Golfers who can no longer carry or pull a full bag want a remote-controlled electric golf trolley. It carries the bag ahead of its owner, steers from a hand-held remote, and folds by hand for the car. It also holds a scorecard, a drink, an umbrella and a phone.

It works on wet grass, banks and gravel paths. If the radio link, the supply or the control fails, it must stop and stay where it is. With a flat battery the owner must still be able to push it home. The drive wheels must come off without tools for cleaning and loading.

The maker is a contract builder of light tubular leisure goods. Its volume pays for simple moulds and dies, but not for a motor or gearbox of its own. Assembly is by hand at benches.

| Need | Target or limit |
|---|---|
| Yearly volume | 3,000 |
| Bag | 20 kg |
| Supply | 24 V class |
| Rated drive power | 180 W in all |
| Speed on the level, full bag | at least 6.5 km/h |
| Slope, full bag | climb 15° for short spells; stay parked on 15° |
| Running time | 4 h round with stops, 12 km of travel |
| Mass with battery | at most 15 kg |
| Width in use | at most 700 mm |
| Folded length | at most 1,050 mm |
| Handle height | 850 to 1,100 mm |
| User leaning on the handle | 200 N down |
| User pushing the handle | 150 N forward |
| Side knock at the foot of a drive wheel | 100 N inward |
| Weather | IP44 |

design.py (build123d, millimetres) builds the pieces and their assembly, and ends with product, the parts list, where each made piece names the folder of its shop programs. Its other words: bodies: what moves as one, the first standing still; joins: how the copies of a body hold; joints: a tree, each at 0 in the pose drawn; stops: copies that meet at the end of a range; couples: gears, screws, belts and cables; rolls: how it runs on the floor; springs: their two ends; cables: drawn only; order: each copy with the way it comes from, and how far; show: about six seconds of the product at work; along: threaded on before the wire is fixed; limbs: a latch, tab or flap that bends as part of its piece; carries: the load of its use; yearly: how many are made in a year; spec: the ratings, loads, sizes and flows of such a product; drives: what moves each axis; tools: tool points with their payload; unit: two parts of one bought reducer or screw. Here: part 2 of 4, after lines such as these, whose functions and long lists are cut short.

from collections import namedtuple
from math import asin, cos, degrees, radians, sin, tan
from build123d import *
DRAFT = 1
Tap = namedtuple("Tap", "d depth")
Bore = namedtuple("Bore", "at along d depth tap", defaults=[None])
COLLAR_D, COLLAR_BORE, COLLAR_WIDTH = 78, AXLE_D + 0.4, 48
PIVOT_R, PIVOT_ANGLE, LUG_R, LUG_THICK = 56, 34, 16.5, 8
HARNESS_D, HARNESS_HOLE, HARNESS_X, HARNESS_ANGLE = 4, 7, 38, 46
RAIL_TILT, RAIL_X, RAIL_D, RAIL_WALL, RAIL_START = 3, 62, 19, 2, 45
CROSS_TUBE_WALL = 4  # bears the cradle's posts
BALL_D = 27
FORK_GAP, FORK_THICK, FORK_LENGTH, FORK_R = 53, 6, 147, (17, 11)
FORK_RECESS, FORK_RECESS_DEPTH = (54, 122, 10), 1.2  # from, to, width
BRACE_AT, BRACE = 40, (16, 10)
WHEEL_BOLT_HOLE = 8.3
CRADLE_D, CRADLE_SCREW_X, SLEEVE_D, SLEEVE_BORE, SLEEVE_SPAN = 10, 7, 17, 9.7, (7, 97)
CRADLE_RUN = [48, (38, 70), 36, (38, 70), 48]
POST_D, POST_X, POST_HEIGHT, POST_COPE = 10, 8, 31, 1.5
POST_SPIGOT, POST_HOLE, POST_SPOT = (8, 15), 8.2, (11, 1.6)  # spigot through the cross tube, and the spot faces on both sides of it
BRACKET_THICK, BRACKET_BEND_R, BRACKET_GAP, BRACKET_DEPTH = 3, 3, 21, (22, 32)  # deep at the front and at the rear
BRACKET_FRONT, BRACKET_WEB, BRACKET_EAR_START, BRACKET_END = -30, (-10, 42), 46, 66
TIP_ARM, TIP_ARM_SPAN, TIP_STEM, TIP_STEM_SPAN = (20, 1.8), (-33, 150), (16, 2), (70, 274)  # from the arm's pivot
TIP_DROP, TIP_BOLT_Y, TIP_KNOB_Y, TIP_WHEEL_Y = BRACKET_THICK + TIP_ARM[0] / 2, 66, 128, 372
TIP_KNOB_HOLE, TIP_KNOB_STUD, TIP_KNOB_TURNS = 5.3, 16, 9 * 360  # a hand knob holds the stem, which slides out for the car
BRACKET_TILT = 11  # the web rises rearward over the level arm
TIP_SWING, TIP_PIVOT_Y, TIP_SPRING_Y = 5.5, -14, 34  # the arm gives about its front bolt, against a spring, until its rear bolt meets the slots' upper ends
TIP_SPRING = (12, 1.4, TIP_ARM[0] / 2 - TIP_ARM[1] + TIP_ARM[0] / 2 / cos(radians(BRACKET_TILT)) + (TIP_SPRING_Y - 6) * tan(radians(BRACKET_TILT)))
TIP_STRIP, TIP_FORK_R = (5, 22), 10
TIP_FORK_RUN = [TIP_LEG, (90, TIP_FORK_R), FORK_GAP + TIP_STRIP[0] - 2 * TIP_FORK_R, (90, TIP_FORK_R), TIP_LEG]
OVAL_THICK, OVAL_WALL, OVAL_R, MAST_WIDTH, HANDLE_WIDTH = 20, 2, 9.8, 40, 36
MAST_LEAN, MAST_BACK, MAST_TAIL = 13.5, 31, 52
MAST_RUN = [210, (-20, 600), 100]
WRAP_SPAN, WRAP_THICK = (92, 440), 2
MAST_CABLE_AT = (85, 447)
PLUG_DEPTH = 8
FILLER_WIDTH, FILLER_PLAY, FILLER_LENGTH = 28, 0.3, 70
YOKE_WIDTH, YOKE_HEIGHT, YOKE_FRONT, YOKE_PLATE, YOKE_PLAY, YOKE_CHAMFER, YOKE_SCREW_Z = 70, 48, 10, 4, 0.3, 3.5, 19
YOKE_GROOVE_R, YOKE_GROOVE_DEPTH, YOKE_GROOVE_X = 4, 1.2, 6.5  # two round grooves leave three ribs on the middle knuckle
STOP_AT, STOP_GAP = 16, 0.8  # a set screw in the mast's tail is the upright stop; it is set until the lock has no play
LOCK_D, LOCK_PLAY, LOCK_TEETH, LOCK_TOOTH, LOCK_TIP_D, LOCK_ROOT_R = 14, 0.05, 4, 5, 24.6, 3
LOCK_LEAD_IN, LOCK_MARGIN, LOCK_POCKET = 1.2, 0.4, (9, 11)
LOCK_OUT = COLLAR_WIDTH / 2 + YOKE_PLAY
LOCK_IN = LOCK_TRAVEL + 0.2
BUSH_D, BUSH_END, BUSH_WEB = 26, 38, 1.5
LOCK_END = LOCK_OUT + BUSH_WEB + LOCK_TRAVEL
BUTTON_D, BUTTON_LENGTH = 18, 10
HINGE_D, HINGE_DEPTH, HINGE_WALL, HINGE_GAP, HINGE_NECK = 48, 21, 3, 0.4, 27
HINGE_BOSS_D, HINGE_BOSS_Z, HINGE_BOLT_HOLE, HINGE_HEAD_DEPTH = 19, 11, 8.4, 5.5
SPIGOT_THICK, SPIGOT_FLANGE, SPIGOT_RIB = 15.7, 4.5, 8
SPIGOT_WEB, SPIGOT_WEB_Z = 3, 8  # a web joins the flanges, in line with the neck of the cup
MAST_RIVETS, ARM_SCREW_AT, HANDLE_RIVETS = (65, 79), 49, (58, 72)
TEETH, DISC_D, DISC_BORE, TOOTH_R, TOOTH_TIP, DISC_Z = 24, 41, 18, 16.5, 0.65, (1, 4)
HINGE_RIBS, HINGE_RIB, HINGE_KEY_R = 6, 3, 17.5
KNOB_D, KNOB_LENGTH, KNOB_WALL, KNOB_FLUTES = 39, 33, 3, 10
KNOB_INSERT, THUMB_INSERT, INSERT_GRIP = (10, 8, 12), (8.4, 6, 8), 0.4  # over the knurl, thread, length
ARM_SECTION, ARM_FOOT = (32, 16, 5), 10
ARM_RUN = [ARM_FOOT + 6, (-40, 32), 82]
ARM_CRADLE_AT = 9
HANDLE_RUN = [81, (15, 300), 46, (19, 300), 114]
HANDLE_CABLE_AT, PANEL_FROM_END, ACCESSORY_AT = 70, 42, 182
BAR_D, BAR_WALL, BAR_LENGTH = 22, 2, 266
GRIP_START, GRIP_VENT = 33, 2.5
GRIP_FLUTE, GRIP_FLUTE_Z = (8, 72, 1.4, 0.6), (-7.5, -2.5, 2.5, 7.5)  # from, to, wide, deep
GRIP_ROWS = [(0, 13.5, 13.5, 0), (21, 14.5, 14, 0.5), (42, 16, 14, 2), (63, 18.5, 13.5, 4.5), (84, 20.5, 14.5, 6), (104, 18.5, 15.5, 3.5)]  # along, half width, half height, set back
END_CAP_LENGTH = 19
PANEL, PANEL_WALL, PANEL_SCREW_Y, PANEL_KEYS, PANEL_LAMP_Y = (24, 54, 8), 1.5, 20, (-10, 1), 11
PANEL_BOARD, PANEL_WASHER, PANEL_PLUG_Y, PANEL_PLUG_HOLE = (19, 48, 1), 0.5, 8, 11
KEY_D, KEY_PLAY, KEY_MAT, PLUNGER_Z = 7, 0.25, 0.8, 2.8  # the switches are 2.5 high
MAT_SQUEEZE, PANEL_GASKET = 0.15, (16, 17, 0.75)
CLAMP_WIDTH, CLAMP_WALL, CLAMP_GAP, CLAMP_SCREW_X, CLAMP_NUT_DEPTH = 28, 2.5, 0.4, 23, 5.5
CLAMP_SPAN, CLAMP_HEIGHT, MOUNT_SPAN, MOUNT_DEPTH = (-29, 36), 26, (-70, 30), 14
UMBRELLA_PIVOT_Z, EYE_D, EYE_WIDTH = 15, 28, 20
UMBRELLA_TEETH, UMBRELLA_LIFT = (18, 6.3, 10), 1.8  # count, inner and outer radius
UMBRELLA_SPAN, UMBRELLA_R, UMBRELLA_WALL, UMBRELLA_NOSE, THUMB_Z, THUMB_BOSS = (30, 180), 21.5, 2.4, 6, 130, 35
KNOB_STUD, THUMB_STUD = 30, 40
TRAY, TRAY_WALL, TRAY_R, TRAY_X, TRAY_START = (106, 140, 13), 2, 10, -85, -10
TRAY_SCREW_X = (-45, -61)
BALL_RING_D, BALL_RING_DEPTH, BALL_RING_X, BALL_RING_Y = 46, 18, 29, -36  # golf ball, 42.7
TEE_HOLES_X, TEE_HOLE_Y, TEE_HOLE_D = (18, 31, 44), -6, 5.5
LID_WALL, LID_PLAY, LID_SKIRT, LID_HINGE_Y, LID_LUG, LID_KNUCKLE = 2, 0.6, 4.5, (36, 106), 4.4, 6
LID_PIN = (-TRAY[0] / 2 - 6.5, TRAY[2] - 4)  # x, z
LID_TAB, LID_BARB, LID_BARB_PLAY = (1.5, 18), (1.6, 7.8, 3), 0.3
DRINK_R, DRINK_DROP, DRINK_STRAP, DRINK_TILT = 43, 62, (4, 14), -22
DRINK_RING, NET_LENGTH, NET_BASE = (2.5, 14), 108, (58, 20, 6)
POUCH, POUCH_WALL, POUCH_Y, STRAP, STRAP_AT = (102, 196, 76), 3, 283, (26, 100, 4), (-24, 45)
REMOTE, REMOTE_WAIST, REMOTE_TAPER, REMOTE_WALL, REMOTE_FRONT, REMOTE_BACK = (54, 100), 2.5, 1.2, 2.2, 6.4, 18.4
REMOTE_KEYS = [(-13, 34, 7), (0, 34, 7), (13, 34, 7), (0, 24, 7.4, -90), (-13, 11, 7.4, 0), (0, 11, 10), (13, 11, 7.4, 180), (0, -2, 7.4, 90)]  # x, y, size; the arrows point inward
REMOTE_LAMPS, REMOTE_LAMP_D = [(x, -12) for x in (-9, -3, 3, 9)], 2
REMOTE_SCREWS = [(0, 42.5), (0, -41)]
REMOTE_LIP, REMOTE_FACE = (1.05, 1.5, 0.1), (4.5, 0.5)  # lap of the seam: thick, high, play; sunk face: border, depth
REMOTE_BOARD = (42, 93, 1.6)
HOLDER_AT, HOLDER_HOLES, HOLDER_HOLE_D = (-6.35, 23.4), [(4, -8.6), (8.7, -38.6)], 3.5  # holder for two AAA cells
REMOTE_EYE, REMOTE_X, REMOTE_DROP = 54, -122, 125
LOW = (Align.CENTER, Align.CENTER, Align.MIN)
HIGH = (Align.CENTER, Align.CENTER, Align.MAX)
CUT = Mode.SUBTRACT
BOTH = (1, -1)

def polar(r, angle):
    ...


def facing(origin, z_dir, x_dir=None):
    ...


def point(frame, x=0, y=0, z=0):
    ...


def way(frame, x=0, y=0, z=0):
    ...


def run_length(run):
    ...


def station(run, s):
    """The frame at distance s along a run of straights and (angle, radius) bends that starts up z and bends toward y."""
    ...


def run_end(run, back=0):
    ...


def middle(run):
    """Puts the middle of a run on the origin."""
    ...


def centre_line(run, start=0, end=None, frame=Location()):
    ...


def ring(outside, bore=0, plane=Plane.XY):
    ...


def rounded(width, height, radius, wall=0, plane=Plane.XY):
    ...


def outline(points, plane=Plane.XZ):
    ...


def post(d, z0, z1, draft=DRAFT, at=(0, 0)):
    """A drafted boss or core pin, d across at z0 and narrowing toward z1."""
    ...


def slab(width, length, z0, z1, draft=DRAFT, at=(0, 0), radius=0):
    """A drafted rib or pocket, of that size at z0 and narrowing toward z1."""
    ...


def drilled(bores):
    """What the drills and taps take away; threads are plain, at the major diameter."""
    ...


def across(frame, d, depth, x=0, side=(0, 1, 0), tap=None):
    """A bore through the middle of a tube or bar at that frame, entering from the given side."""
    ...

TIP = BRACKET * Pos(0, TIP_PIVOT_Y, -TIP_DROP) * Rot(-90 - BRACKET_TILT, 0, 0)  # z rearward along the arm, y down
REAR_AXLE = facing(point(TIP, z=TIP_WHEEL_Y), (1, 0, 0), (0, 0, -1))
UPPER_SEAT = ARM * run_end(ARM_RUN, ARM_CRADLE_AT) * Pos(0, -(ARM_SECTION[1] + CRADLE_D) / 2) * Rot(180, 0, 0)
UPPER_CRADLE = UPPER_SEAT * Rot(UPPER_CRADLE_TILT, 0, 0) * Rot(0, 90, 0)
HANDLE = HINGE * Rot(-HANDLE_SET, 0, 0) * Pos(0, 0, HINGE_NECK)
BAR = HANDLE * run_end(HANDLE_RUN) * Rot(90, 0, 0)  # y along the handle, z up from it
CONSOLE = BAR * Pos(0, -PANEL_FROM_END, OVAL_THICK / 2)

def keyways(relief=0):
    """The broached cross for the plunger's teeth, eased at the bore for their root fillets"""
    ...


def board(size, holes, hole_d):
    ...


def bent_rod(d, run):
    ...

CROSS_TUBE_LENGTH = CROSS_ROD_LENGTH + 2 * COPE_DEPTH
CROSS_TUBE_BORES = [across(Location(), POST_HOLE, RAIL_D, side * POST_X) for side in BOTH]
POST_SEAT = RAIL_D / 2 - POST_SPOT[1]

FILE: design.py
def make_cross_tube():
    with BuildPart() as cross:
        extrude(ring(RAIL_D, RAIL_D - 2 * CROSS_TUBE_WALL, Plane.YZ), CROSS_TUBE_LENGTH / 2, both=True)
        with GridLocations(2 * RAIL_X, 0, 2, 1):
            Cylinder(RAIL_D / 2, 2 * RAIL_D, mode=CUT)
        add(drilled(CROSS_TUBE_BORES), mode=CUT)
        for side in BOTH:
            with Locations(facing((0, side * POST_SEAT, 0), (0, side, 0), (1, 0, 0))), GridLocations(2 * POST_X, 0, 2, 1):
                Cylinder(POST_SPOT[0] / 2, 5, align=LOW, mode=CUT)
    return cross.part


def fork_outline():
    lean = degrees(asin((FORK_R[0] - FORK_R[1]) / FORK_LENGTH))
    (x0, y0), (x1, y1) = polar(FORK_R[0], 90 - lean), polar(FORK_R[1], 90 - lean)
    with BuildSketch() as blank:
        with BuildLine():
            ThreePointArc((x0, y0), (-FORK_R[0], 0), (x0, -y0))
            ThreePointArc((FORK_LENGTH + x1, y1), (FORK_LENGTH + FORK_R[1], 0), (FORK_LENGTH + x1, -y1))
            for side in BOTH:
                Line((x0, side * y0), (FORK_LENGTH + x1, side * y1))
        make_face()
        Circle(RAIL_D / 2 + 0.15, mode=CUT)
        with Locations((FORK_LENGTH, 0)):
            Circle(WHEEL_BOLT_HOLE / 2, mode=CUT)
    return blank.sketch


def make_fork_arm():
    start, end, width = FORK_RECESS
    with BuildPart() as arm:
        extrude(fork_outline(), FORK_THICK)
        with BuildSketch(Plane.XY, Plane.XY.offset(FORK_THICK)):
            SlotCenterPoint(((start + end) / 2, 0), (end, 0), width)
        extrude(amount=FORK_RECESS_DEPTH, both=True, mode=CUT)
    return arm.part


def make_fork_brace():
    with BuildPart() as brace:
        extrude(rounded(*BRACE, 1), FORK_GAP / 2, both=True)
    return brace.part


def make_horn_ball():
    with BuildPart() as ball:
        with Locations((0, 0, 10)):
            Sphere(BALL_D / 2)
        split(bisect_by=Plane.XY)
        Cylinder(RAIL_D / 2 - RAIL_WALL - 0.5, 16, align=HIGH)
        add([post(RAIL_D - 2 * RAIL_WALL + 0.3, z, z - 3, 12) for z in (-2, -7, -12)])  # barbs
    return ball.part


def make_cord_ball():
    with BuildPart() as ball:
        Sphere(BALL_D / 2 - 1.5)
        Cylinder(2.5, BALL_D, mode=CUT)
    return ball.part


UPPER_CRADLE_BORES = [across(UPPER_CRADLE.inverse() * UPPER_SEAT, 4.2, CRADLE_D, side * CRADLE_SCREW_X, (0, -1, 0), tap=5) for side in BOTH]


def make_lower_cradle():
    return bent_rod(CRADLE_D, CRADLE_RUN)


def make_upper_cradle():
    """Its holes lie on the neutral axis of the bag's load."""
    with BuildPart() as bar:
        add(bent_rod(CRADLE_D, CRADLE_RUN))
        add(drilled(UPPER_CRADLE_BORES), mode=CUT)
    return bar.part


def make_cradle_sleeve():
    with BuildPart() as sleeve:
        start = middle(CRADLE_RUN) * station(CRADLE_RUN, SLEEVE_SPAN[0])
        sweep(ring(SLEEVE_D, SLEEVE_BORE, Plane(start)), centre_line(CRADLE_RUN, *SLEEVE_SPAN, middle(CRADLE_RUN)))
    return sleeve.part


POST_TOP = POST_SPOT[1] + POST_HEIGHT + POST_COPE
POST_BORES = [Bore((0, 0, -POST_SPIGOT[1]), (0, 0, 1), 4.2, 12.5, Tap(5, 10))]


def post_profile():
    r, end = POST_SPIGOT[0] / 2, -POST_SPIGOT[1]
    return [(r - 0.5, end), (r, end + 0.5), (r, 0), (POST_D / 2, 0), (POST_D / 2, POST_TOP)]


def make_cradle_post():
    """Welded under the cradle; its spigot in the cross tube takes the bag's thrust."""
    with BuildPart() as stud:
        revolve(outline([(0, -POST_SPIGOT[1]), *post_profile(), (0, POST_TOP)]))
        with Locations((0, 0, POST_TOP - POST_COPE + CRADLE_D / 2)):
            Cylinder(CRADLE_D / 2, 2 * POST_D, rotation=(0, 90, 0), mode=CUT)
        add(drilled(POST_BORES), mode=CUT)
    return stud.part


# ---------------------------------------------------------------- anti-tip unit

BRACKET_TANGENT = BRACKET_THICK + BRACKET_BEND_R
TIP_HOLE = 6.4


def bracket_cheek():
    """One cheek, below its bend: x rearward, y up from the top of the web."""
    pivot = (TIP_PIVOT_Y, -TIP_DROP)
    with BuildSketch() as cheek:
        Polygon((BRACKET_FRONT, -BRACKET_TANGENT), (BRACKET_FRONT, -BRACKET_DEPTH[0]), (BRACKET_WEB[1], -BRACKET_DEPTH[1]), (BRACKET_END, -BRACKET_DEPTH[1]),
                (BRACKET_END, 0), (BRACKET_EAR_START, 0), (BRACKET_EAR_START, -BRACKET_TANGENT), align=None)
        fillet([v for v in cheek.vertices() if v.X > BRACKET_EAR_START + 1 or v.Y < -BRACKET_TANGENT - 1], 9)
        with Locations(pivot):
            Circle(TIP_HOLE / 2, mode=CUT)
        play = degrees((TIP_HOLE - 6) / 2 / TIP_BOLT_Y)  # the M6 bolt rests in the slot's lower end, and stops the swing in its upper end
        with BuildLine(mode=Mode.PRIVATE):
            swing = CenterArc(pivot, TIP_BOLT_Y, play - BRACKET_TILT, TIP_SWING - 2 * play)
        SlotArc(swing, TIP_HOLE, mode=CUT)
    return cheek.sketch


def make_anti_tip_bracket():
    with BuildPart() as bracket:
        with BuildSketch(Plane.XZ.offset(-BRACKET_WEB[0])):
            with Locations((0, -BRACKET_DEPTH[0] / 2)):
                add(rounded(BRACKET_GAP + 2 * BRACKET_THICK, BRACKET_DEPTH[0], BRACKET_TANGENT, BRACKET_THICK))
            Rectangle(40, 2 * BRACKET_TANGENT, mode=Mode.INTERSECT)
        extrude(amount=BRACKET_WEB[1] - BRACKET_WEB[0], dir=(0, 1, 0))
        for x in (BRACKET_GAP / 2, -BRACKET_GAP / 2 - BRACKET_THICK):
            extrude(Plane.YZ.offset(x) * bracket_cheek(), BRACKET_THICK, dir=(1, 0, 0))
    return bracket.part


def knob_bore(size):
    return across(Pos(0, 0, TIP_KNOB_Y), TIP_KNOB_HOLE, size, side=(1, 0, 0))


TIP_PIVOT, TIP_STOP = [across(Pos(0, 0, y), TIP_HOLE, TIP_ARM[0], side=(1, 0, 0)) for y in (0, TIP_BOLT_Y)]
TIP_SPRING_HOLE = Bore((0, -TIP_ARM[0] / 2, TIP_SPRING_Y), (0, 1, 0), TIP_SPRING[0] + 1.5, TIP_ARM[1] + 1)  # guides the spring
TIP_ARM_BORES, TIP_STEM_BORES = [TIP_PIVOT, TIP_STOP, knob_bore(TIP_ARM[0]), TIP_SPRING_HOLE], [knob_bore(TIP_STEM[0])]


def square_tube(section, span, bores):
    with BuildPart() as piece:
        extrude(rounded(section[0], section[0], section[1] + 0.2, section[1], Plane.XY.offset(span[0])), span[1] - span[0])
        add(drilled(bores), mode=CUT)
    return piece.part


def make_anti_tip_arm():
    return square_tube(TIP_ARM, TIP_ARM_SPAN, TIP_ARM_BORES)


def tube_plug(width, height, radius, wall):
    with BuildPart() as plug:
        extrude(rounded(width - 0.4, height - 0.4, radius - 0.2), -3)
        extrude(rounded(width - 2 * wall, height - 2 * wall, max(radius - wall, 0.2), 2), PLUG_DEPTH)  # its ribs are drawn as pressed flat
    return plug.part


def make_arm_plug():
    return tube_plug(TIP_ARM[0], TIP_ARM[0], TIP_ARM[1] + 0.2, TIP_ARM[1])


def make_anti_tip_stem():
    return square_tube(TIP_STEM, TIP_STEM_SPAN, TIP_STEM_BORES)


def make_stem_knob():
    return lobed_knob(6, 30, 10, TIP_KNOB_STUD, 5)


TIP_FORK = TIP * Pos(0, 0, TIP_STEM_SPAN[1] + TIP_STRIP[0] / 2) * Rot(90, 0, 0) * Rot(0, 90, 0)
TIP_FORK_BORES = [across(Pos(*point(TIP_FORK.inverse() * REAR_AXLE)), WHEEL_BOLT_HOLE, FORK_GAP + 2 * TIP_STRIP[0], side=(0, 0, 1))]


def make_anti_tip_fork():
    with BuildPart() as fork:
        sweep(rounded(TIP_STRIP[1], TIP_STRIP[0], 0.5, plane=Plane(middle(TIP_FORK_RUN))), centre_line(TIP_FORK_RUN, frame=middle(TIP_FORK_RUN)))
        add(drilled(TIP_FORK_BORES), mode=CUT)
    return fork.part


# ---------------------------------------------------------------- mast

def side_hole(run, s, width):
    frame = station(run, s)
    return Bore(point(frame, width / 2), way(frame, -1), HARNESS_HOLE, 5)


MAST_BORES = [
    *[across(Pos(0, 0, MAST_TAIL + side * YOKE_SCREW_Z), 6.6, OVAL_THICK) for side in BOTH],
    *[across(run_end(MAST_RUN, s - HINGE_NECK), 4.1, OVAL_THICK) for s in MAST_RIVETS],
    *[across(run_end(MAST_RUN, ARM_SCREW_AT - HINGE_NECK), 5.3, OVAL_THICK, side * CRADLE_SCREW_X) for side in BOTH],
    *[Bore((0, side * OVAL_THICK / 2, STOP_AT), (0, -side, 0), d, OVAL_WALL + 1) for side, d in ((1, 5), (-1, 9))],  # for the stop screw and its key
    *[side_hole(MAST_RUN, s, MAST_WIDTH) for s in MAST_CABLE_AT],
]


def make_mast():
    with BuildPart() as mast:
        sweep(rounded(MAST_WIDTH, OVAL_THICK, OVAL_R, OVAL_WALL), centre_line(MAST_RUN))
        add(drilled(MAST_BORES), mode=CUT)
    return mast.part


def make_mast_wrap():
    with BuildPart() as wrap:
        section = rounded(MAST_WIDTH + 2 * WRAP_THICK, OVAL_THICK + 2 * WRAP_THICK, OVAL_R + WRAP_THICK, WRAP_THICK, Plane(station(MAST_RUN, WRAP_SPAN[0])))
        sweep(section, centre_line(MAST_RUN, *WRAP_SPAN))
    return wrap.part


def make_mast_plug():
    return tube_plug(MAST_WIDTH, OVAL_THICK, OVAL_R, OVAL_WALL)


FILLER_THICK = OVAL_THICK - 2 * OVAL_WALL - FILLER_PLAY
FILLER_AT = PLUG_DEPTH + FILLER_LENGTH / 2
FILLER_BORES = [across(Pos(FILLER_AT - MAST_TAIL + side * YOKE_SCREW_Z, 0, 0), 6.6, FILLER_THICK) for side in BOTH]
FILLER_BORES += [Bore((FILLER_AT - STOP_AT, FILLER_THICK / 2, 0), (0, -1, 0), 6.8, FILLER_THICK + 5, Tap(8, FILLER_THICK + 3))]


def filler_section():
    with BuildSketch(Plane.YZ) as section:
        RectangleRounded(FILLER_THICK, FILLER_WIDTH, 6)
        with GridLocations(0, FILLER_WIDTH, 1, 2):
            Circle(4.5, mode=CUT)
    return section.sketch


def make_mast_filler():
    """Keeps the yoke's screws from crushing the tube, and carries the stop screw"""
    with BuildPart() as filler:
        extrude(filler_section(), FILLER_LENGTH / 2, both=True)
        add(drilled(FILLER_BORES), mode=CUT)
    return filler.part


YOKE_BACK, YOKE_GROOVE_PATH = MAST_BACK - OVAL_THICK / 2, LUG_R - YOKE_GROOVE_DEPTH + YOKE_GROOVE_R
YOKE_SLOT = (COLLAR_WIDTH / 2 - LUG_THICK - YOKE_PLAY, COLLAR_WIDTH / 2 + YOKE_PLAY)
YOKE_BORES = [Bore((0, YOKE_BACK, side * YOKE_SCREW_Z), (0, -1, 0), 5, YOKE_BACK - YOKE_FRONT + 3.5, Tap(6, YOKE_BACK - YOKE_FRONT + 2)) for side in BOTH]


def yoke_section():
    with BuildSketch(Plane.YZ) as section:
        with Locations((YOKE_FRONT, 0)):
            Rectangle(YOKE_BACK - YOKE_FRONT, YOKE_HEIGHT, align=(Align.MIN, Align.CENTER))
        fillet(section.vertices().group_by(Axis.X)[0], 1.5)
        Circle(LUG_R)
    return section.sketch


def make_foot_yoke():
    with BuildPart() as yoke:
        extrude(yoke_section(), YOKE_WIDTH / 2, both=True)
        chamfer(yoke.faces().sort_by(Axis.Y)[-1].edges().filter_by(Axis.Z), YOKE_CHAMFER)
        with Locations((0, YOKE_BACK - YOKE_PLATE - 25)), GridLocations(sum(YOKE_SLOT), 0, 2, 1):
            Box(YOKE_SLOT[1] - YOKE_SLOT[0], 50, 60, mode=CUT)
        for hole in (ring(LOCK_D + LOCK_PLAY, 0, Plane.YZ), outline(keyways(), Plane.YZ)):
            extrude(hole, YOKE_WIDTH, both=True, mode=CUT)
        for side in BOTH:
            extrude(ring(BUSH_D, 0, Plane.YZ.offset(side * LOCK_OUT)), side * YOKE_WIDTH, mode=CUT)
        ends = [(side * YOKE_GROOVE_X, 0, YOKE_GROOVE_PATH) for side in BOTH]
        with BuildSketch(Plane.XZ), Locations(*[(x, z) for x, _, z in ends]):
            Circle(YOKE_GROOVE_R)
        revolve(axis=Axis.X, revolution_arc=180, mode=CUT)
        with Locations(*[(x, y, side * z) for x, y, z in ends for side in BOTH]):
            Sphere(YOKE_GROOVE_R - 0.02, mode=CUT)
        add(drilled(YOKE_BORES), mode=CUT)
    return yoke.part


LOCK_BORES = [Bore((0, 0, LOCK_END), (0, 0, -1), 3.3, 10.5, Tap(4, 8))]


def lock_teeth():
    with BuildSketch(Plane.XY.offset(LOCK_IN)) as teeth:
        Circle(LOCK_D / 2)
        with PolarLocations(0, LOCK_TEETH // 2, angular_range=180):
            Rectangle(2 * LOCK_TIP_D, LOCK_TOOTH)
        fillet([v for v in teeth.vertices() if Vector(v.X, v.Y).length < LOCK_D / 2 + 0.1 and min(abs(v.X), abs(v.Y)) > 1], LOCK_ROOT_R)
        Circle(LOCK_TIP_D / 2, mode=Mode.INTERSECT)
    return teeth.sketch


LEAD_DEPTH = LOCK_LEAD_IN + 1
LEAD_START = (LOCK_D / 2 + 1.6, LOCK_TOOTH / 2 + (LEAD_DEPTH - LOCK_LEAD_IN) * tan(radians(30)))


def lead_in(side):
    """Takes a 30 degree bevel off one flank of a tooth, where it enters the lug."""
    x, y, spread, tip = LEAD_START[0], side * LEAD_START[1], LEAD_DEPTH * tan(radians(30)), LOCK_OUT - LEAD_DEPTH
    with BuildPart() as bevel:
        extrude(outline([(y, tip), (y + spread, LOCK_OUT), (y - spread, LOCK_OUT)], Plane.YZ.offset(x)), LOCK_TOOTH, dir=(1, 0, 0))
        with Locations((x, y, tip)):
            Cone(0, spread, LEAD_DEPTH, align=LOW)
    return bevel.part


def stem_profile():
    return [(LOCK_D / 2 - 0.5, LOCK_END), (LOCK_D / 2, LOCK_END - 0.5), (LOCK_D / 2, LOCK_OUT)]


def make_lock_pin():
    """Its round stem is the mast's pivot; the spring keeps its teeth half in the yoke and half in the lug"""
    with BuildPart() as pin:
        extrude(lock_teeth(), LOCK_OUT - LOCK_IN)
        with PolarLocations(0, LOCK_TEETH):
            add([lead_in(side) for side in BOTH], mode=CUT)
        revolve(outline([(0, LOCK_END), *stem_profile(), (0, LOCK_OUT)]))
        extrude(ring(LOCK_POCKET[0], 0, Plane.XY.offset(LOCK_IN)), LOCK_POCKET[1], mode=CUT)
        add(drilled(LOCK_BORES), mode=CUT)
    return pin.part


def bush_profile():
    r, length = BUSH_D / 2 + 0.02, BUSH_END - LOCK_OUT
    outside = [(r - 0.4, 0), (r, 1), (r, length - 2), (r - 2, length)]
    inside = [(BUTTON_D / 2 + 0.1, length), (BUTTON_D / 2 + 0.1, BUSH_WEB), (LOCK_D / 2 + 0.05, BUSH_WEB), (LOCK_D / 2 + 0.05, 0)]
    return outside, inside


def make_lock_bush():
    """Pressed into the yoke's outer knuckle behind the plunger: guides the button, and stops it both ways."""
    with BuildPart() as bush:
        revolve(outline([corner for side in bush_profile() for corner in side]))
    return bush.part


def button_profile():
    r = BUTTON_D / 2
    return [(r, 0), (r, BUTTON_LENGTH - 1), (r - 1, BUTTON_LENGTH), (4.5, BUTTON_LENGTH), (2.2, BUTTON_LENGTH - 2.3), (2.2, 0)]


def make_lock_button():
    with BuildPart() as button:
        revolve(outline(button_profile()))
    return button.part


def spigot_bores(rivets, screws=()):
    def through(s, z, d):
        return Bore((s, SPIGOT_THICK / 2, z - HINGE_GAP), (0, -1, 0), d, SPIGOT_THICK + 1)
    return [*[through(s, 0, 4.1) for s in rivets], *[through(s, side * CRADLE_SCREW_X, 5.3) for s in screws for side in BOTH]]


MAST_HALF_BORES, HANDLE_HALF_BORES = spigot_bores(MAST_RIVETS, [ARM_SCREW_AT]), spigot_bores(HANDLE_RIVETS)


def hinge_room():
    return post(HINGE_D - 2 * HINGE_WALL, 0, HINGE_DEPTH - HINGE_WALL, 2)


def spigot(width, start, end):
    """Fills the oval tube, with draft from the parting."""
    half, reach = SPIGOT_THICK / 2, width / 2 - OVAL_WALL - 0.2
    with BuildPart() as plug:
        with BuildSketch(Plane.YZ.offset(start)) as section:
            side = [(half - 0.25, -reach - HINGE_GAP), (half, 0), (half - 0.25, reach - HINGE_GAP)]
            Polygon(*side, *[(-y, z) for y, z in side[::-1]], align=None)
            fillet([v for v in section.vertices() if abs(v.Y) > 1], half - 0.4)
        extrude(amount=end - start, dir=(1, 0, 0))
        add(Part() + [slab(end - start, OVAL_THICK, 0, side * width / 2, at=((start + end) / 2, 0)) for side in BOTH], mode=Mode.INTERSECT)
    return plug.part


def hinge_half(width, bores):
    """A ribbed cup for the toothed disc, a shoulder for the tube's end and a cored spigot."""
    ribs = sorted({bore.at[0] for bore in bores})
    end, start, reach = ribs[-1] + SPIGOT_RIB / 2, HINGE_D / 2 + 0.6, width / 2
    with BuildPart() as half:
        add([slab(HINGE_NECK - start, OVAL_THICK - 0.2, 0, side * reach, 0.6, ((HINGE_NECK + start) / 2, 0)) for side in BOTH])
        add(slab(5, OVAL_THICK - 0.2, 0, reach, 0.6, (start - 1, 0)))
        extrude(rounded(OVAL_THICK, width - 1, OVAL_R, plane=Plane((start - 4, 0, -HINGE_GAP), (0, 1, 0), (1, 0, 0))), 8, mode=Mode.INTERSECT)
        add(spigot(width, start + 1, end))
        add(post(HINGE_D, 0, HINGE_DEPTH))
        fillet(half.edges().group_by(Axis.Z)[-1], 2)
        for a, b in zip([HINGE_NECK - 2, *ribs], ribs):
            add([slab(b - a - SPIGOT_RIB, SPIGOT_THICK - 2 * SPIGOT_FLANGE, side * reach, SPIGOT_WEB_Z + side * SPIGOT_WEB / 2, 1.2, ((a + b) / 2, 0), 1.5) for side in BOTH], mode=CUT)
        seat, floor = DISC_Z[1] - HINGE_GAP, HINGE_DEPTH - 1
        rib = slab(HINGE_D / 2 - 8, HINGE_RIB + 0.5, floor, seat, at=(HINGE_D / 4 + 4, 0)) + slab(6, HINGE_RIB, seat + 1, 0.6, 0.5, (HINGE_KEY_R + 3.1, 0))
        gussets = [slab(HINGE_D / 2 - 6, HINGE_RIB + 0.5, floor, seat + 1, at=(HINGE_D / 4 + 2, side * 8)) for side in BOTH]
        boss = post(HINGE_BOSS_D + 0.6, floor, HINGE_BOSS_Z, 2)
        add(hinge_room() - [boss, *gussets, *[rib.rotate(Axis.Z, k * 360 / HINGE_RIBS) for k in range(HINGE_RIBS)]], mode=CUT)
        add(post(HINGE_BOLT_HOLE + 0.5, HINGE_DEPTH, HINGE_BOSS_Z, 1.5), mode=CUT)
    return half.part


def make_mast_hinge():
    with BuildPart() as half:
        add(hinge_half(MAST_WIDTH, MAST_HALF_BORES))
        add(drilled(MAST_HALF_BORES), mode=CUT)
    return half.part


def handle_hinge_casting():
    with BuildPart() as half:
        add(hinge_half(HANDLE_WIDTH, HANDLE_HALF_BORES))
        with BuildSketch(Plane.XY.offset(HINGE_DEPTH)):
            RegularPolygon(6.55, 6, major_radius=False)  # head of an M8 bolt, knocked in
        extrude(amount=-HINGE_HEAD_DEPTH, taper=1.1, mode=CUT)
    return half.part


def make_handle_hinge():
    with BuildPart() as half:
        add(handle_hinge_casting())
        add(drilled(HANDLE_HALF_BORES), mode=CUT)
    return half.part


def face_teeth(count, inner, outer):
    """Teeth with 30 degree flanks that mesh about the plane z = 0 and stand on a face above it"""
    flank = tan(radians(30))

    def section(r):
        width = r * tan(radians(90 / count))
        return outline([(side * (width + z * flank), z) for side, z in ((-1, DISC_Z[0]), (1, DISC_Z[0]), (1, -TOOTH_TIP), (-1, -TOOTH_TIP))], Plane.YZ.offset(r))

    with BuildPart() as tooth:
        loft([section(inner), section(outer)])
    return [tooth.part.solid().rotate(Axis.Z, k * 360 / count) for k in range(count)]


def make_toothed_disc():
    with BuildPart() as disc:
        extrude(ring(DISC_D, DISC_BORE, Plane.XY.offset(DISC_Z[0])), DISC_Z[1] - DISC_Z[0])
        with PolarLocations(HINGE_KEY_R + 3, HINGE_RIBS):
            Box(6, HINGE_RIB + 0.1, 10, mode=CUT)
        add(face_teeth(TEETH, DISC_BORE / 2 + 1.5, TOOTH_R))
    return disc.part


def knob_room():
    return post(KNOB_D - 2 * KNOB_WALL - 1, 0, KNOB_LENGTH - KNOB_WALL, 1.5)


def make_hinge_knob():
    with BuildPart() as knob:
        add(post(KNOB_D, 0, KNOB_LENGTH, 1.5))
        chamfer(knob.edges().group_by(Axis.Z)[-1], 1.5)
        add([post(7.4, KNOB_LENGTH, 8, 1.2, polar(KNOB_D / 2 + 1.6, k * 360 / KNOB_FLUTES + 18)) for k in range(KNOB_FLUTES)], mode=CUT)
        ribs = [slab(KNOB_D, 2.4, KNOB_LENGTH, 2, 0.6).rotate(Axis.Z, angle) for angle in (0, 90)]
        add(knob_room() - [post(17, KNOB_LENGTH, -1, 0.6), *ribs], mode=CUT)
        add(post(KNOB_INSERT[0] - INSERT_GRIP + 0.1, 0, KNOB_LENGTH - KNOB_WALL, 0.55), mode=CUT)  # M8 heat-set insert
    return knob.part


ARM_BORES = [
    *[across(Pos(0, 0, ARM_FOOT), 4.2, ARM_SECTION[1], side * CRADLE_SCREW_X, tap=5) for side in BOTH],
    *[across(run_end(ARM_RUN, ARM_CRADLE_AT), 5.5, ARM_SECTION[1], side * CRADLE_SCREW_X) for side in BOTH],
]


def make_cradle_arm():
    with BuildPart() as arm:
        sweep(rounded(*ARM_SECTION), centre_line(ARM_RUN))
        add(drilled(ARM_BORES), mode=CUT)
    return arm.part


# ---------------------------------------------------------------- handle

IN_HANDLE = HANDLE.inverse()
HANDLE_SHORT = 4
HANDLE_BORES = [
    *[across(Pos(0, 0, s - HINGE_NECK), 4.1, OVAL_THICK) for s in HANDLE_RIVETS],
    side_hole(HANDLE_RUN, HANDLE_CABLE_AT, HANDLE_WIDTH),
    *[Bore(point(IN_HANDLE * CONSOLE, y=y), way(IN_HANDLE * CONSOLE, z=-1), d, 4) for y, d in ((PANEL_SCREW_Y, 1.75), (-PANEL_SCREW_Y, 1.75), (PANEL_PLUG_Y, PANEL_PLUG_HOLE))],
]


def make_handle_tube():
    with BuildPart() as handle:
        sweep(rounded(HANDLE_WIDTH, OVAL_THICK, OVAL_R, OVAL_WALL), centre_line(HANDLE_RUN, end=run_length(HANDLE_RUN) - HANDLE_SHORT))
        with Locations(IN_HANDLE * BAR):
            Cylinder(BAR_D / 2, 2 * HANDLE_WIDTH, rotation=(0, 90, 0), mode=CUT)
        add(drilled(HANDLE_BORES), mode=CUT)
    return handle.part


def make_crossbar():
    with BuildPart() as bar:
        extrude(ring(BAR_D, BAR_D - 2 * BAR_WALL, Plane.YZ), BAR_LENGTH / 2, both=True)
    return bar.part


END_CAP_START = 6


def make_end_cap():
    with BuildPart() as cap:
        add(slab(HANDLE_WIDTH, OVAL_THICK + 1, END_CAP_START, END_CAP_LENGTH, 2, radius=OVAL_R))
        fillet(cap.edges().group_by(Axis.Z)[-1], 3)
        add(slab(HANDLE_WIDTH - 4, OVAL_THICK - 3, END_CAP_START, END_CAP_LENGTH - 2.4, 2, radius=OVAL_R - 2), mode=CUT)
        Cylinder(BAR_D / 2 + 0.03, 2 * HANDLE_WIDTH, rotation=(0, 90, 0), mode=CUT)
    return cap.part


def grip_body(inset=0):
    with BuildPart() as body:
        for along, half_width, half_height, back in GRIP_ROWS:
            with BuildSketch(Plane.YZ.offset(along)), Locations((back, 0)):
                Ellipse(half_height - inset, half_width - inset, rotation=90)
        loft()
    return body.part


GRIP_BORE = BAR_LENGTH / 2 - GRIP_START


def make_grip():
    start, end, wide, deep = GRIP_FLUTE
    core = grip_body(deep)
    with BuildPart() as grip:
        add(grip_body())
        fillet(grip.faces().sort_by(Axis.X)[-1].edges(), 3)
        extrude(ring(BAR_D - 0.5, 0, Plane.YZ), GRIP_BORE, mode=CUT)  # stretches over the 22 mm handlebar
        extrude(ring(GRIP_VENT, 0, Plane.YZ), GRIP_ROWS[-1][0], mode=CUT)  # lets the air out as it is pushed on
        flute = Box(end - start, BAR_D + 5, wide, align=(Align.MIN, Align.MIN, Align.CENTER), mode=Mode.PRIVATE)
        add([Pos(start, 0, z) * flute - core for z in GRIP_FLUTE_Z], mode=CUT)
    return grip.part


# The key mat's rim seals the board's parts from above, and a foam gasket seals its plug and the tube's hole from below.
PANEL_SCREWS = [(0, side * PANEL_SCREW_Y) for side in BOTH]
PANEL_BOARD_TOP = PANEL_WASHER + PANEL_BOARD[2]


def panel_room():
    return slab(PANEL[0] - 2 * PANEL_WALL, PANEL[1] - 2 * PANEL_WALL, 0, PANEL[2] - PANEL_WALL, radius=2.5)


def make_control_panel():
    with BuildPart() as panel:
        add(slab(*PANEL[:2], 0, PANEL[2], 3, radius=4))
        fillet(panel.edges().group_by(Axis.Z)[-1], 1)
        add(panel_room() - [post(5.2, PANEL[2], PANEL_BOARD_TOP, at=at) for at in PANEL_SCREWS], mode=CUT)
        for d, places in ((KEY_D + 2 * KEY_PLAY, [(0, y) for y in PANEL_KEYS]), (2.5, [*PANEL_SCREWS, (0, PANEL_LAMP_Y)])):
            with Locations(*places):
                Cylinder(d / 2, 3 * PANEL[2], mode=CUT)
    return panel.part


def key_mat(size, centre, keys, ceiling, top):
    """A silicone mat on a rim that is pressed onto the board, with a key over each switch."""
    with BuildPart() as mat:
        add(slab(*size, -MAT_SQUEEZE, ceiling, at=centre, radius=3))
        add(slab(size[0] - 2.4, size[1] - 2.4, -MAT_SQUEEZE, ceiling - KEY_MAT, at=centre, radius=1.8), mode=CUT)
        for x, y, d, *turn in keys:
            add([key_body(x, y, d, ceiling, top, *turn), post(3, ceiling, PLUNGER_Z, 2, (x, y))])
        fillet(mat.edges().group_by(Axis.Z)[-1], 0.8)
    return mat.part


def key_body(x, y, d, z0, z1, turn=None, play=0, draft=2):
    """A round key, or a three-cornered one that points that way."""
    with BuildPart() as key:
        for z, grow in ((z0, play), (z1, play - (z1 - z0) * tan(radians(draft)))):
            with BuildSketch(Plane.XY.offset(z)) as plan, Locations((x, y)):
                if turn is None:
                    Circle(d / 2 + grow)
                else:
                    RegularPolygon(d / 2 + grow, 3, major_radius=False, rotation=turn)
                    fillet(plan.vertices(), 2.4 + grow)
        loft(ruled=True)
    return key.part


PANEL_MAT = ((17.5, 33), (0, 0))


def make_panel_keys():
    """Translucent: it also closes the lamp's window."""
    ceiling, top = PANEL[2] - PANEL_WALL - PANEL_BOARD_TOP, PANEL[2] - PANEL_BOARD_TOP
    with BuildPart() as mat:
        add(key_mat(*PANEL_MAT, [(0, y, KEY_D) for y in PANEL_KEYS], ceiling, top + 1.2))
        add(post(2.5, ceiling, top, 2, (0, PANEL_LAMP_Y)))
    return mat.part


def make_panel_gasket():
    with BuildPart() as gasket:
        extrude(rounded(*PANEL_GASKET[:2], 2), PANEL_GASKET[2])
        Cylinder(PANEL_PLUG_HOLE / 2, 10, mode=CUT)
    return gasket.part

def make_panel_board():
    return board(PANEL_BOARD, PANEL_SCREWS, 2.4)


def make_phone_clamp():
    """Ring, arm, plate and four claws, from the middle of the crossbar; its sliding jaw is drawn fast"""
    with BuildPart() as clamp:
        extrude(ring(BAR_D + 8, 0, Plane.YZ), 6, both=True)
        with Locations((0, -5, 0)):
            Box(12, 16, 30, align=LOW)
        with Locations((0, 4, -17)):
            Box(12, 12, 8)
        extrude(rounded(56, 28, 8, plane=Plane((17, -5, 29))), 7)
        with Locations((17, -5, 32.5)):
            with GridLocations(62, 0, 2, 1):
                Box(8, 40, 5)
            Box(78, 7, 5)
        for y in (-23, 13):
            with BuildSketch(Plane.XZ.offset(-y)), Locations((17, 41)), GridLocations(62, 0, 2, 1):
                RectangleRounded(10, 24, 4)
            extrude(amount=2.1, both=True)
        extrude(ring(BAR_D, 0, Plane.YZ), 8, both=True, mode=CUT)
    return clamp.part


def make_phone_screw():
    with BuildPart() as knob:
        extrude(ring(14, 0, Plane.YZ), -6)
        chamfer(knob.edges().filter_by(GeomType.CIRCLE), 0.8)
    return knob.part


# ---------------------------------------------------------------- accessories

def span_slab(span, width, z0, z1, inset=0, radius=4):
    return slab(span[1] - span[0] - 2 * inset, width - 2 * inset, z0, z1, at=(sum(span) / 2, 0), radius=radius - inset)


def handle_way():
    with BuildPart() as way_:
        extrude(rounded(HANDLE_WIDTH, OVAL_THICK, OVAL_R, plane=Plane.XZ), CLAMP_WIDTH, both=True)
    return way_.part


CLAMP_SCREWS = [(side * CLAMP_SCREW_X, 0) for side in BOTH]
MOUNT_SCREWS = CLAMP_SCREWS + [(x, 0) for x in TRAY_SCREW_X]


def mount_room():
    """The hollow round the four screw bosses"""
    room = span_slab(MOUNT_SPAN, CLAMP_WIDTH, -CLAMP_GAP, CLAMP_WALL - MOUNT_DEPTH, CLAMP_WALL, 6)
    return room - [post(11.5 if at in CLAMP_SCREWS else 9.4, -MOUNT_DEPTH, 0, at=at) for at in MOUNT_SCREWS]


def make_accessory_mount():
    with BuildPart() as mount:
        add(span_slab(MOUNT_SPAN, CLAMP_WIDTH, -CLAMP_GAP, -MOUNT_DEPTH, radius=6))
        fillet(mount.edges().group_by(Axis.Z)[0], 2)
        add(mount_room(), mode=CUT)
        with BuildSketch(Plane.XY.offset(-MOUNT_DEPTH)), Locations(*CLAMP_SCREWS):
            RegularPolygon(3.7, 6, major_radius=False, rotation=30)  # M4 nuts
        extrude(amount=CLAMP_NUT_DEPTH, taper=1, mode=CUT)
        add(handle_way(), mode=CUT)
        add([post(4.7, -MOUNT_DEPTH, 0, 0.5, at) for at in MOUNT_SCREWS], mode=CUT)
    return mount.part


PIVOT_NUT_X = CLAMP_SPAN[1] - CLAMP_WALL - 0.3
CLAMP_BORES = [Bore((CLAMP_SPAN[1], 0, UMBRELLA_PIVOT_Z), (-1, 0, 0), 6.4, 4)]


def clamp_body(inset=0):
    with BuildPart() as body:
        add(span_slab(CLAMP_SPAN, CLAMP_WIDTH, CLAMP_GAP, CLAMP_HEIGHT - inset, inset, 0 + inset))
        fillet(body.edges().group_by(Axis.Z)[-1].filter_by(Axis.X), 9.5 - inset)
    return body.part


def clamp_room():
    """The hollow round the screw bosses and two ribs between which an M6 nut is pressed, up to their bridge"""
    trap = [slab(8, 2.2, CLAMP_HEIGHT, 6, 0.5, (PIVOT_NUT_X - 2, side * 5.97)) for side in BOTH]
    trap += [slab(8, 2.2, CLAMP_HEIGHT, UMBRELLA_PIVOT_Z + 5.8, 0.5, (PIVOT_NUT_X - 2, 0))]
    return clamp_body(CLAMP_WALL) - [*[post(8.2, CLAMP_HEIGHT, 0, 0.5, at) for at in CLAMP_SCREWS], *trap]


def make_accessory_clamp():
    with BuildPart() as clamp:
        add(clamp_body())
        mesh = facing((CLAMP_SPAN[1] + DISC_Z[0], 0, UMBRELLA_PIVOT_Z), (-1, 0, 0), (0, 0, 1))
        add([mesh * solid for solid in (post(2 * UMBRELLA_TEETH[2] + 1, DISC_Z[0] + 1, DISC_Z[0]), *face_teeth(*UMBRELLA_TEETH))])
        add(clamp_room(), mode=CUT)
        add(handle_way(), mode=CUT)
        add([post(4.8, CLAMP_HEIGHT, 0, 0.5, at) for at in CLAMP_SCREWS], mode=CUT)
        add(drilled(CLAMP_BORES), mode=CUT)
    return clamp.part


def umbrella_body(inset, top, bottom, draft=0.55):
    """A round tube with a nose for the thumb screw, narrowing downward."""
    r = UMBRELLA_R - inset
    with BuildPart() as body:
        with BuildSketch(Plane.XY.offset(top)) as section:
            Circle(r)
            Polygon(polar(r, 128), (-r - UMBRELLA_NOSE, 9 - inset / 2), (-r - UMBRELLA_NOSE, inset / 2 - 9), polar(r, -128), (0, 0), align=None)
            fillet(section.vertices().group_by(Axis.X)[0], 6.5 - inset)
        extrude(amount=bottom - top, taper=draft)
    return body.part


def umbrella_bore():
    return umbrella_body(UMBRELLA_WALL, UMBRELLA_SPAN[1], UMBRELLA_SPAN[0] + UMBRELLA_WALL)


def make_umbrella_tube():
    bottom, top = UMBRELLA_SPAN
    sideways = Rot(0, 90, 0)
    with BuildPart() as holder:
        lean = 30 * tan(radians(DRAFT))
        for z, piece in ((bottom, umbrella_body(0, top, bottom)), (top - 3, umbrella_body(-1.8, top, top - 3))):
            add(piece - extrude(outline([(-30, z - 1), (30, z - 1), (30, z + lean), (0, z), (-30, z + lean)]), 30, both=True, mode=Mode.PRIVATE))
        for side in BOTH:
            add([sideways * post(EYE_D, 0, side * EYE_WIDTH / 2), sideways * slab(bottom - 7, 22, 0, side * (EYE_WIDTH / 2 - 1), at=(-bottom / 2 - 4.5, 0))])
        mesh = facing((-EYE_WIDTH / 2 - DISC_Z[0], 0, 0), (1, 0, 0), (0, 0, 1))
        add([mesh * tooth for tooth in face_teeth(*UMBRELLA_TEETH)])
        add(sideways * (post(EYE_D - 5.2, EYE_WIDTH / 2, 2.6 - EYE_WIDTH / 2) - post(12.6, -EYE_WIDTH / 2, EYE_WIDTH)), mode=CUT)
        for side in BOTH:  # the neck is cored from both faces
            neck = slab(bottom - 8, 17, side * EYE_WIDTH / 2, side * 1.3, at=(-bottom / 2 - 3.6, 0), radius=1.5) - post(EYE_D + 0.1, 0, side * EYE_WIDTH)
            add([sideways * neck, sideways * post(6.7, side * EYE_WIDTH / 2, 0)], mode=CUT)
        add(Pos(0, 0, THUMB_Z) * sideways * post(15.5, -UMBRELLA_R, -THUMB_BOSS))
        add(umbrella_bore(), mode=CUT)
        add(Pos(0, 0, THUMB_Z) * sideways * post(THUMB_INSERT[0] - INSERT_GRIP + 0.1, -THUMB_BOSS, -UMBRELLA_R, 0.55), mode=CUT)  # M6 heat-set insert
    return holder.part


def lobed_knob(lobes, d, neck, stud, stud_d=6):
    with BuildPart() as knob:
        Cylinder(7, neck, align=LOW)
        with BuildSketch(Plane.XY.offset(neck)) as head:
            RegularPolygon(d / 2, lobes)
            fillet(head.vertices(), 3)
        extrude(amount=10)
        fillet(knob.edges().group_by(Axis.Z)[-1], 1.5)
        Cylinder(stud_d / 2, stud, align=HIGH)
    return knob.part


def make_pivot_knob():
    return lobed_knob(6, 30, 10, KNOB_STUD)


def make_thumb_screw():
    return lobed_knob(3, 38, 8, THUMB_STUD)


TRAY_SCREWS = [(x - TRAY_X, -TRAY_START) for x in TRAY_SCREW_X]
BALL_RINGS = [(side * BALL_RING_X, BALL_RING_Y) for side in BOTH]
TEE_HOLES = [(side * x, TEE_HOLE_Y) for x in TEE_HOLES_X for side in BOTH]
TRAY_BORES = [Bore((LID_PIN[0], y - LID_LUG / 2, LID_PIN[1]), (0, 1, 0), 2.3, LID_LUG + 1) for y in LID_HINGE_Y]
LID_SPAN = LID_LUG + 2 * LID_KNUCKLE + 0.6
LID_BORES = [Bore((LID_PIN[0], y - LID_SPAN / 2, LID_PIN[1]), (0, 1, 0), 2.05, LID_SPAN + 1) for y in LID_HINGE_Y]


def knuckle(y, width, top, root):
    with BuildPart() as lug:
        add(slab(root - LID_PIN[0] + 3.2, width, top, LID_PIN[1] - 3.2, at=((root + LID_PIN[0] - 3.2) / 2, y)))
        fillet(lug.edges().group_by(Axis.Z)[0].sort_by(Axis.X)[0], 3)
    return lug.part


def tray_room():
    return slab(TRAY[0] - 2 * TRAY_WALL, TRAY[1] - 2 * TRAY_WALL, TRAY[2], TRAY_WALL, at=(0, TRAY[1] / 2), radius=TRAY_R - TRAY_WALL)


def tray_moulding():
    width, length, top = TRAY
    with BuildPart() as tray:
        add(slab(width, length, top, 0, at=(0, length / 2), radius=TRAY_R))
        with BuildSketch(Plane.XY.offset(top)) as apron:
            with Locations((0, (BALL_RING_Y - BALL_RING_D / 2 - 1 + TRAY_R + 1) / 2)):
                Rectangle(width - 0.4, TRAY_R + 2 + BALL_RING_D / 2 - BALL_RING_Y)
            fillet(apron.vertices().group_by(Axis.Y)[0], BALL_RING_D / 2)
        extrude(amount=-2.5)
        add([post(BALL_RING_D, top, top - BALL_RING_DEPTH, at=at) for at in BALL_RINGS])
        add([knuckle(y, LID_LUG, top, 1 - width / 2) for y in LID_HINGE_Y])
        add([tray_room(), *[post(BALL_RING_D - 3.6, top, top - BALL_RING_DEPTH, at=at) for at in BALL_RINGS]], mode=CUT)
        for d, places in ((TEE_HOLE_D, TEE_HOLES), (4.5, TRAY_SCREWS)):
            with Locations(*places):
                Cylinder(d / 2, 3 * top, mode=CUT)
    return tray.part


def make_scorecard_tray():
    with BuildPart() as tray:
        add(tray_moulding())
        add(drilled(TRAY_BORES), mode=CUT)
    return tray.part


LID_PARTING = TRAY[2] + 0.4
LID_TAB_X, LID_TAB_Y = TRAY[0] / 2 + LID_PLAY, TRAY[1] / 2


def barb_window():
    """The way of the core that forms the top of the catch's barb."""
    return slab(LID_BARB[0] + 0.6, LID_BARB[1] + 0.5, TRAY[2] + 4, -LID_BARB_PLAY, 0.6, (LID_TAB_X - LID_BARB[0] / 2 + 0.08, LID_TAB_Y))


def lid_moulding():
    width, length, under = TRAY[0] + 2 * (LID_PLAY + LID_WALL), TRAY[1] + LID_PLAY + LID_WALL, TRAY[2]
    top, centre, radius = under + LID_WALL, (0, length / 2), TRAY_R + LID_WALL
    with BuildPart() as lid:
        add(slab(width, length, LID_PARTING, top, 20, centre, radius))
        add(slab(width, length, LID_PARTING, under - LID_SKIRT, 1, centre, radius))
        add(slab(width - 2 * LID_WALL + 0.2, length + 20, under - LID_SKIRT, under, 1, (0, length / 2 - 10 - LID_WALL), TRAY_R), mode=CUT)
        with Locations((0, 0, under)):
            Box(width + 2, 2 * (TRAY_R + 3), 20, align=HIGH, mode=CUT)
            with Locations(*[(-width / 2, y) for y in LID_HINGE_Y]):
                Box(10, LID_LUG + 0.6, 20, align=HIGH, mode=CUT)
        add([knuckle(y + side * (LID_SPAN - LID_KNUCKLE) / 2, LID_KNUCKLE, LID_PARTING, 1.2 - width / 2) for y in LID_HINGE_Y for side in BOTH])
        add([slab(12, LID_KNUCKLE, LID_PARTING, top, 10, (LID_PIN[0] + 2.8, y + side * (LID_SPAN - LID_KNUCKLE) / 2)) for y in LID_HINGE_Y for side in BOTH])
        # the catch springs from the top, and hooks under the tray
        with Locations((LID_TAB_X, LID_TAB_Y, under)):
            Box(10, LID_TAB[1] + 3, 20, align=HIGH, mode=CUT)
        tip = -LID_BARB_PLAY - LID_BARB[2]
        add(slab(*LID_TAB, LID_PARTING, tip, 0.6, (LID_TAB_X + LID_TAB[0] / 2, LID_TAB_Y)))
        nose, back = LID_TAB_X - LID_BARB[0], LID_TAB_X + 0.4
        barb = outline([(back, -LID_BARB_PLAY), (nose, -LID_BARB_PLAY), (nose, -LID_BARB_PLAY - 0.3), (back, tip + 0.1)], Plane.XZ.offset(-LID_TAB_Y))
        extrude(barb, LID_BARB[1] / 2, both=True)
        add(barb_window(), mode=CUT)
        add([slab(16, 18, top, top + 1, 20, (0, 11), 2), slab(20, 16, top, top + 1, 20, (0, length - 22), 4), slab(7, 22, top, top + 1, 20, (38, length - 55), 3)])
    return lid.part


def make_scorecard_lid():
    with BuildPart() as lid:
        add(lid_moulding())
        add(drilled(LID_BORES), mode=CUT)
    return lid.part


DRINK_SCREWS_X = [x - sum(TRAY_SCREW_X) / 2 for x in TRAY_SCREW_X]
DRINK_OUT = DRINK_R + 0.2 + DRINK_STRAP[0]
DRINK_YOKE_BORES = [*[Bore((x, 0, 0), (0, 0, -1), 4.5, 6) for x in DRINK_SCREWS_X], across(Pos(0, 0, -DRINK_DROP), 4.1, 2 * DRINK_OUT, side=(1, 0, 0))]
DRINK_RING_BORES = [across(Location(), 4.1, 2 * DRINK_R, side=(1, 0, 0))]


def make_drink_yoke():
    thick, width = DRINK_STRAP
    reach = DRINK_DROP + 7
    with BuildPart() as yoke:
        for side in BOTH:
            add(Rot(90, 0, 0) * slab(2 * DRINK_OUT, 2 * reach, 0, side * width / 2, at=(0, -reach), radius=29))
        for side in BOTH:
            add(Rot(90, 0, 0) * slab(2 * (DRINK_OUT - thick) + 0.2, 2 * (reach - thick) + 0.2, side * width / 2, 0, 0.8, (0, -reach), 29 - thick), mode=CUT)
        for side in BOTH:
            add(Rot(90, 0, 0) * slab(3 * DRINK_OUT, 2 * reach, side * width / 2, 0, at=(0, -2 * reach)), mode=CUT)
        add(drilled(DRINK_YOKE_BORES), mode=CUT)
    return yoke.part


def make_drink_ring():
    """It swings on its two rivets, so that a bottle goes in from behind, under the tray, and then hangs upright."""
    wall, height = DRINK_RING
    lean = height / 2 * tan(radians(DRAFT))
    with BuildPart() as hoop:
        revolve(outline([(DRINK_R - lean, -height / 2), (DRINK_R, 0), (DRINK_R - lean, height / 2),
                         (DRINK_R - wall + lean, height / 2), (DRINK_R - wall, 0), (DRINK_R - wall + lean, -height / 2)]))
        add(drilled(DRINK_RING_BORES), mode=CUT)
    return hoop.part


NET_CORDS, NET_ROWS, NET_CORD = 10, 8, 1.4
NET_TIES = [polar(NET_BASE[0] / 2 - 5, k * 360 / NET_CORDS) for k in range(NET_CORDS)]


def make_drink_net():
    top, foot, rise, open_ = DRINK_R - 0.4, NET_BASE[0] / 2 - 4.3, NET_LENGTH / NET_ROWS, 0.87

    def mesh(row):
        def corner(u, z):
            return u * open_ * (top - (top - foot) * -z / NET_LENGTH - NET_CORD) * sin(radians(180 / NET_CORDS)), z

        z, inward = -row * rise, 1 if row else -1
        if row in (0, NET_ROWS):
            corners = [corner(0.9, z + inward * NET_CORD), corner(-0.9, z + inward * NET_CORD), corner(0, z + inward * open_ * rise)]
        else:
            corners = [corner(1, z), corner(0, z + open_ * rise), corner(-1, z), corner(0, z - open_ * rise)]
        r = top - (top - foot) * row / NET_ROWS
        return Solid.extrude(outline(corners, Plane.YZ.offset(r * 0.95 - 4.5)).face(), (12, 0, 0))

    with BuildPart() as net:
        revolve(outline([(top, 0), (foot, -NET_LENGTH), (foot - NET_CORD, -NET_LENGTH), (top - NET_CORD, 0)]))
        meshes = [mesh(row) for row in range(NET_ROWS + 1)]
        add([hole.rotate(Axis.Z, 7 + (k + row % 2 / 2) * 360 / NET_CORDS) for row, hole in enumerate(meshes) for k in range(NET_CORDS)], mode=CUT, clean=False)
    return net.part


def make_net_base():
    d, bore, height = NET_BASE
    with BuildPart() as base:
        revolve(outline([(bore / 2, 0), (d / 2 - 1.5, 0), (d / 2 - 0.15, 1.2), (d / 2, height), (d / 2 - 2, height), (d / 2 - 2.4, 2.2), (bore / 2 + 0.1, 2.2)]))
        with Locations(*NET_TIES):
            Cylinder(1.25, 3 * height, mode=CUT)
    return base.part


# ---------------------------------------------------------------- remote

def remote_plan(inset, z):
    width, length = REMOTE[0] / 2 - inset, REMOTE[1] / 2 - inset
    with BuildSketch(Plane.XY.offset(z)) as plan:
        with BuildLine():
            for side in BOTH:
                ThreePointArc((side * width, length), (side * (width - REMOTE_WAIST - 1), 0), (side * (width - REMOTE_TAPER), -length))
            Line((width, length), (-width, length))
            Line((width - REMOTE_TAPER, -length), (REMOTE_TAPER - width, -length))
        make_face()
        fillet(plan.vertices(), 9 - inset)
    return plan.sketch


def remote_slab(inset, z0, z1, draft=DRAFT):
    with BuildPart() as body:
        loft([remote_plan(inset, z0), remote_plan(inset + abs(z1 - z0) * tan(radians(draft)), z1)], ruled=True)
    return body.part


def remote_body(depth, inset=0):
    with BuildPart() as body:
        add(remote_slab(inset, 0, depth))
        fillet(body.faces().sort_by(Axis.Z)[-1 if depth > 0 else 0].edges(), 3 - inset)
    return body.part


def remote_lip():
    """The front shell's edge laps over the back's, against splashes"""
    thick, high, _ = REMOTE_LIP
    return remote_slab(0, 0, -high) - remote_slab(thick - 0.03, -high, 0)


def make_remote_front():
    with BuildPart() as shell:
        add([remote_body(REMOTE_FRONT), remote_lip()])
        add(remote_body(REMOTE_FRONT - REMOTE_WALL, REMOTE_WALL) - [post(4.8, REMOTE_FRONT, -1, at=at) for at in REMOTE_SCREWS], mode=CUT)
        add(remote_slab(REMOTE_FACE[0], REMOTE_FRONT, REMOTE_FRONT - REMOTE_FACE[1], 20), mode=CUT)
        add([post(1.75, 0, REMOTE_FRONT - 1.4, 0.5, at) for at in REMOTE_SCREWS], mode=CUT)
        add([key_body(x, y, d, 1, REMOTE_FRONT, *turn, play=KEY_PLAY, draft=0) for x, y, d, *turn in REMOTE_KEYS], mode=CUT)
        with Locations(*REMOTE_LAMPS):
            Cylinder(REMOTE_LAMP_D / 2, 3 * REMOTE_FRONT, mode=CUT)
    return shell.part


REMOTE_SINK, REMOTE_SEAM = REMOTE_BOARD[2] + 3.4, -REMOTE_LIP[1] - REMOTE_LIP[2]


def remote_room():
    """The hollow for the cells, round two screw wells"""
    return remote_body(REMOTE_WALL - REMOTE_BACK, REMOTE_WALL) - [post(8.4, -REMOTE_BACK, -REMOTE_BOARD[2], at=at) for at in REMOTE_SCREWS]


def make_remote_back():
    with BuildPart() as shell:
        add(slab(10, 12, REMOTE_SEAM, REMOTE_SEAM - 3, at=(0, REMOTE_EYE - 2), radius=4))
        add(remote_slab(REMOTE_LIP[0] + REMOTE_LIP[2] - 0.03, REMOTE_SEAM, 0))
        add(Pos(0, 0, REMOTE_SEAM) * remote_body(-REMOTE_BACK - REMOTE_SEAM))
        add(remote_room(), mode=CUT)
        add([post(5.2, -REMOTE_BACK, -REMOTE_SINK, at=at) for at in REMOTE_SCREWS], mode=CUT)
        with Locations(*REMOTE_SCREWS, (0, REMOTE_EYE)):
            Cylinder(1.3, 3 * REMOTE_BACK, mode=CUT)
    return shell.part


REMOTE_MAT = ((41, 55.5), (0, 12))


def make_remote_keys():
    """Translucent: it also closes the lamps' windows."""
    ceiling = REMOTE_FRONT - REMOTE_WALL
    with BuildPart() as mat:
        add(key_mat(*REMOTE_MAT, REMOTE_KEYS, ceiling, REMOTE_FRONT + 0.8))
        add([post(REMOTE_LAMP_D + 0.15, ceiling, REMOTE_FRONT - REMOTE_FACE[1], 2, at) for at in REMOTE_LAMPS])
    return mat.part


def make_remote_board():
    with BuildPart() as pcb:
        add(board(REMOTE_BOARD, REMOTE_SCREWS, 2.4))
        with Locations(HOLDER_AT), Locations(*HOLDER_HOLES):
            Cylinder(HOLDER_HOLE_D / 2, 10, mode=CUT)
    return pcb.part


# ---------------------------------------------------------------- battery

BUCKLE = Pos(STRAP_AT[0], STRAP_AT[1] - STRAP[1] / 2 + 11, POUCH[2] + STRAP[2] / 2)
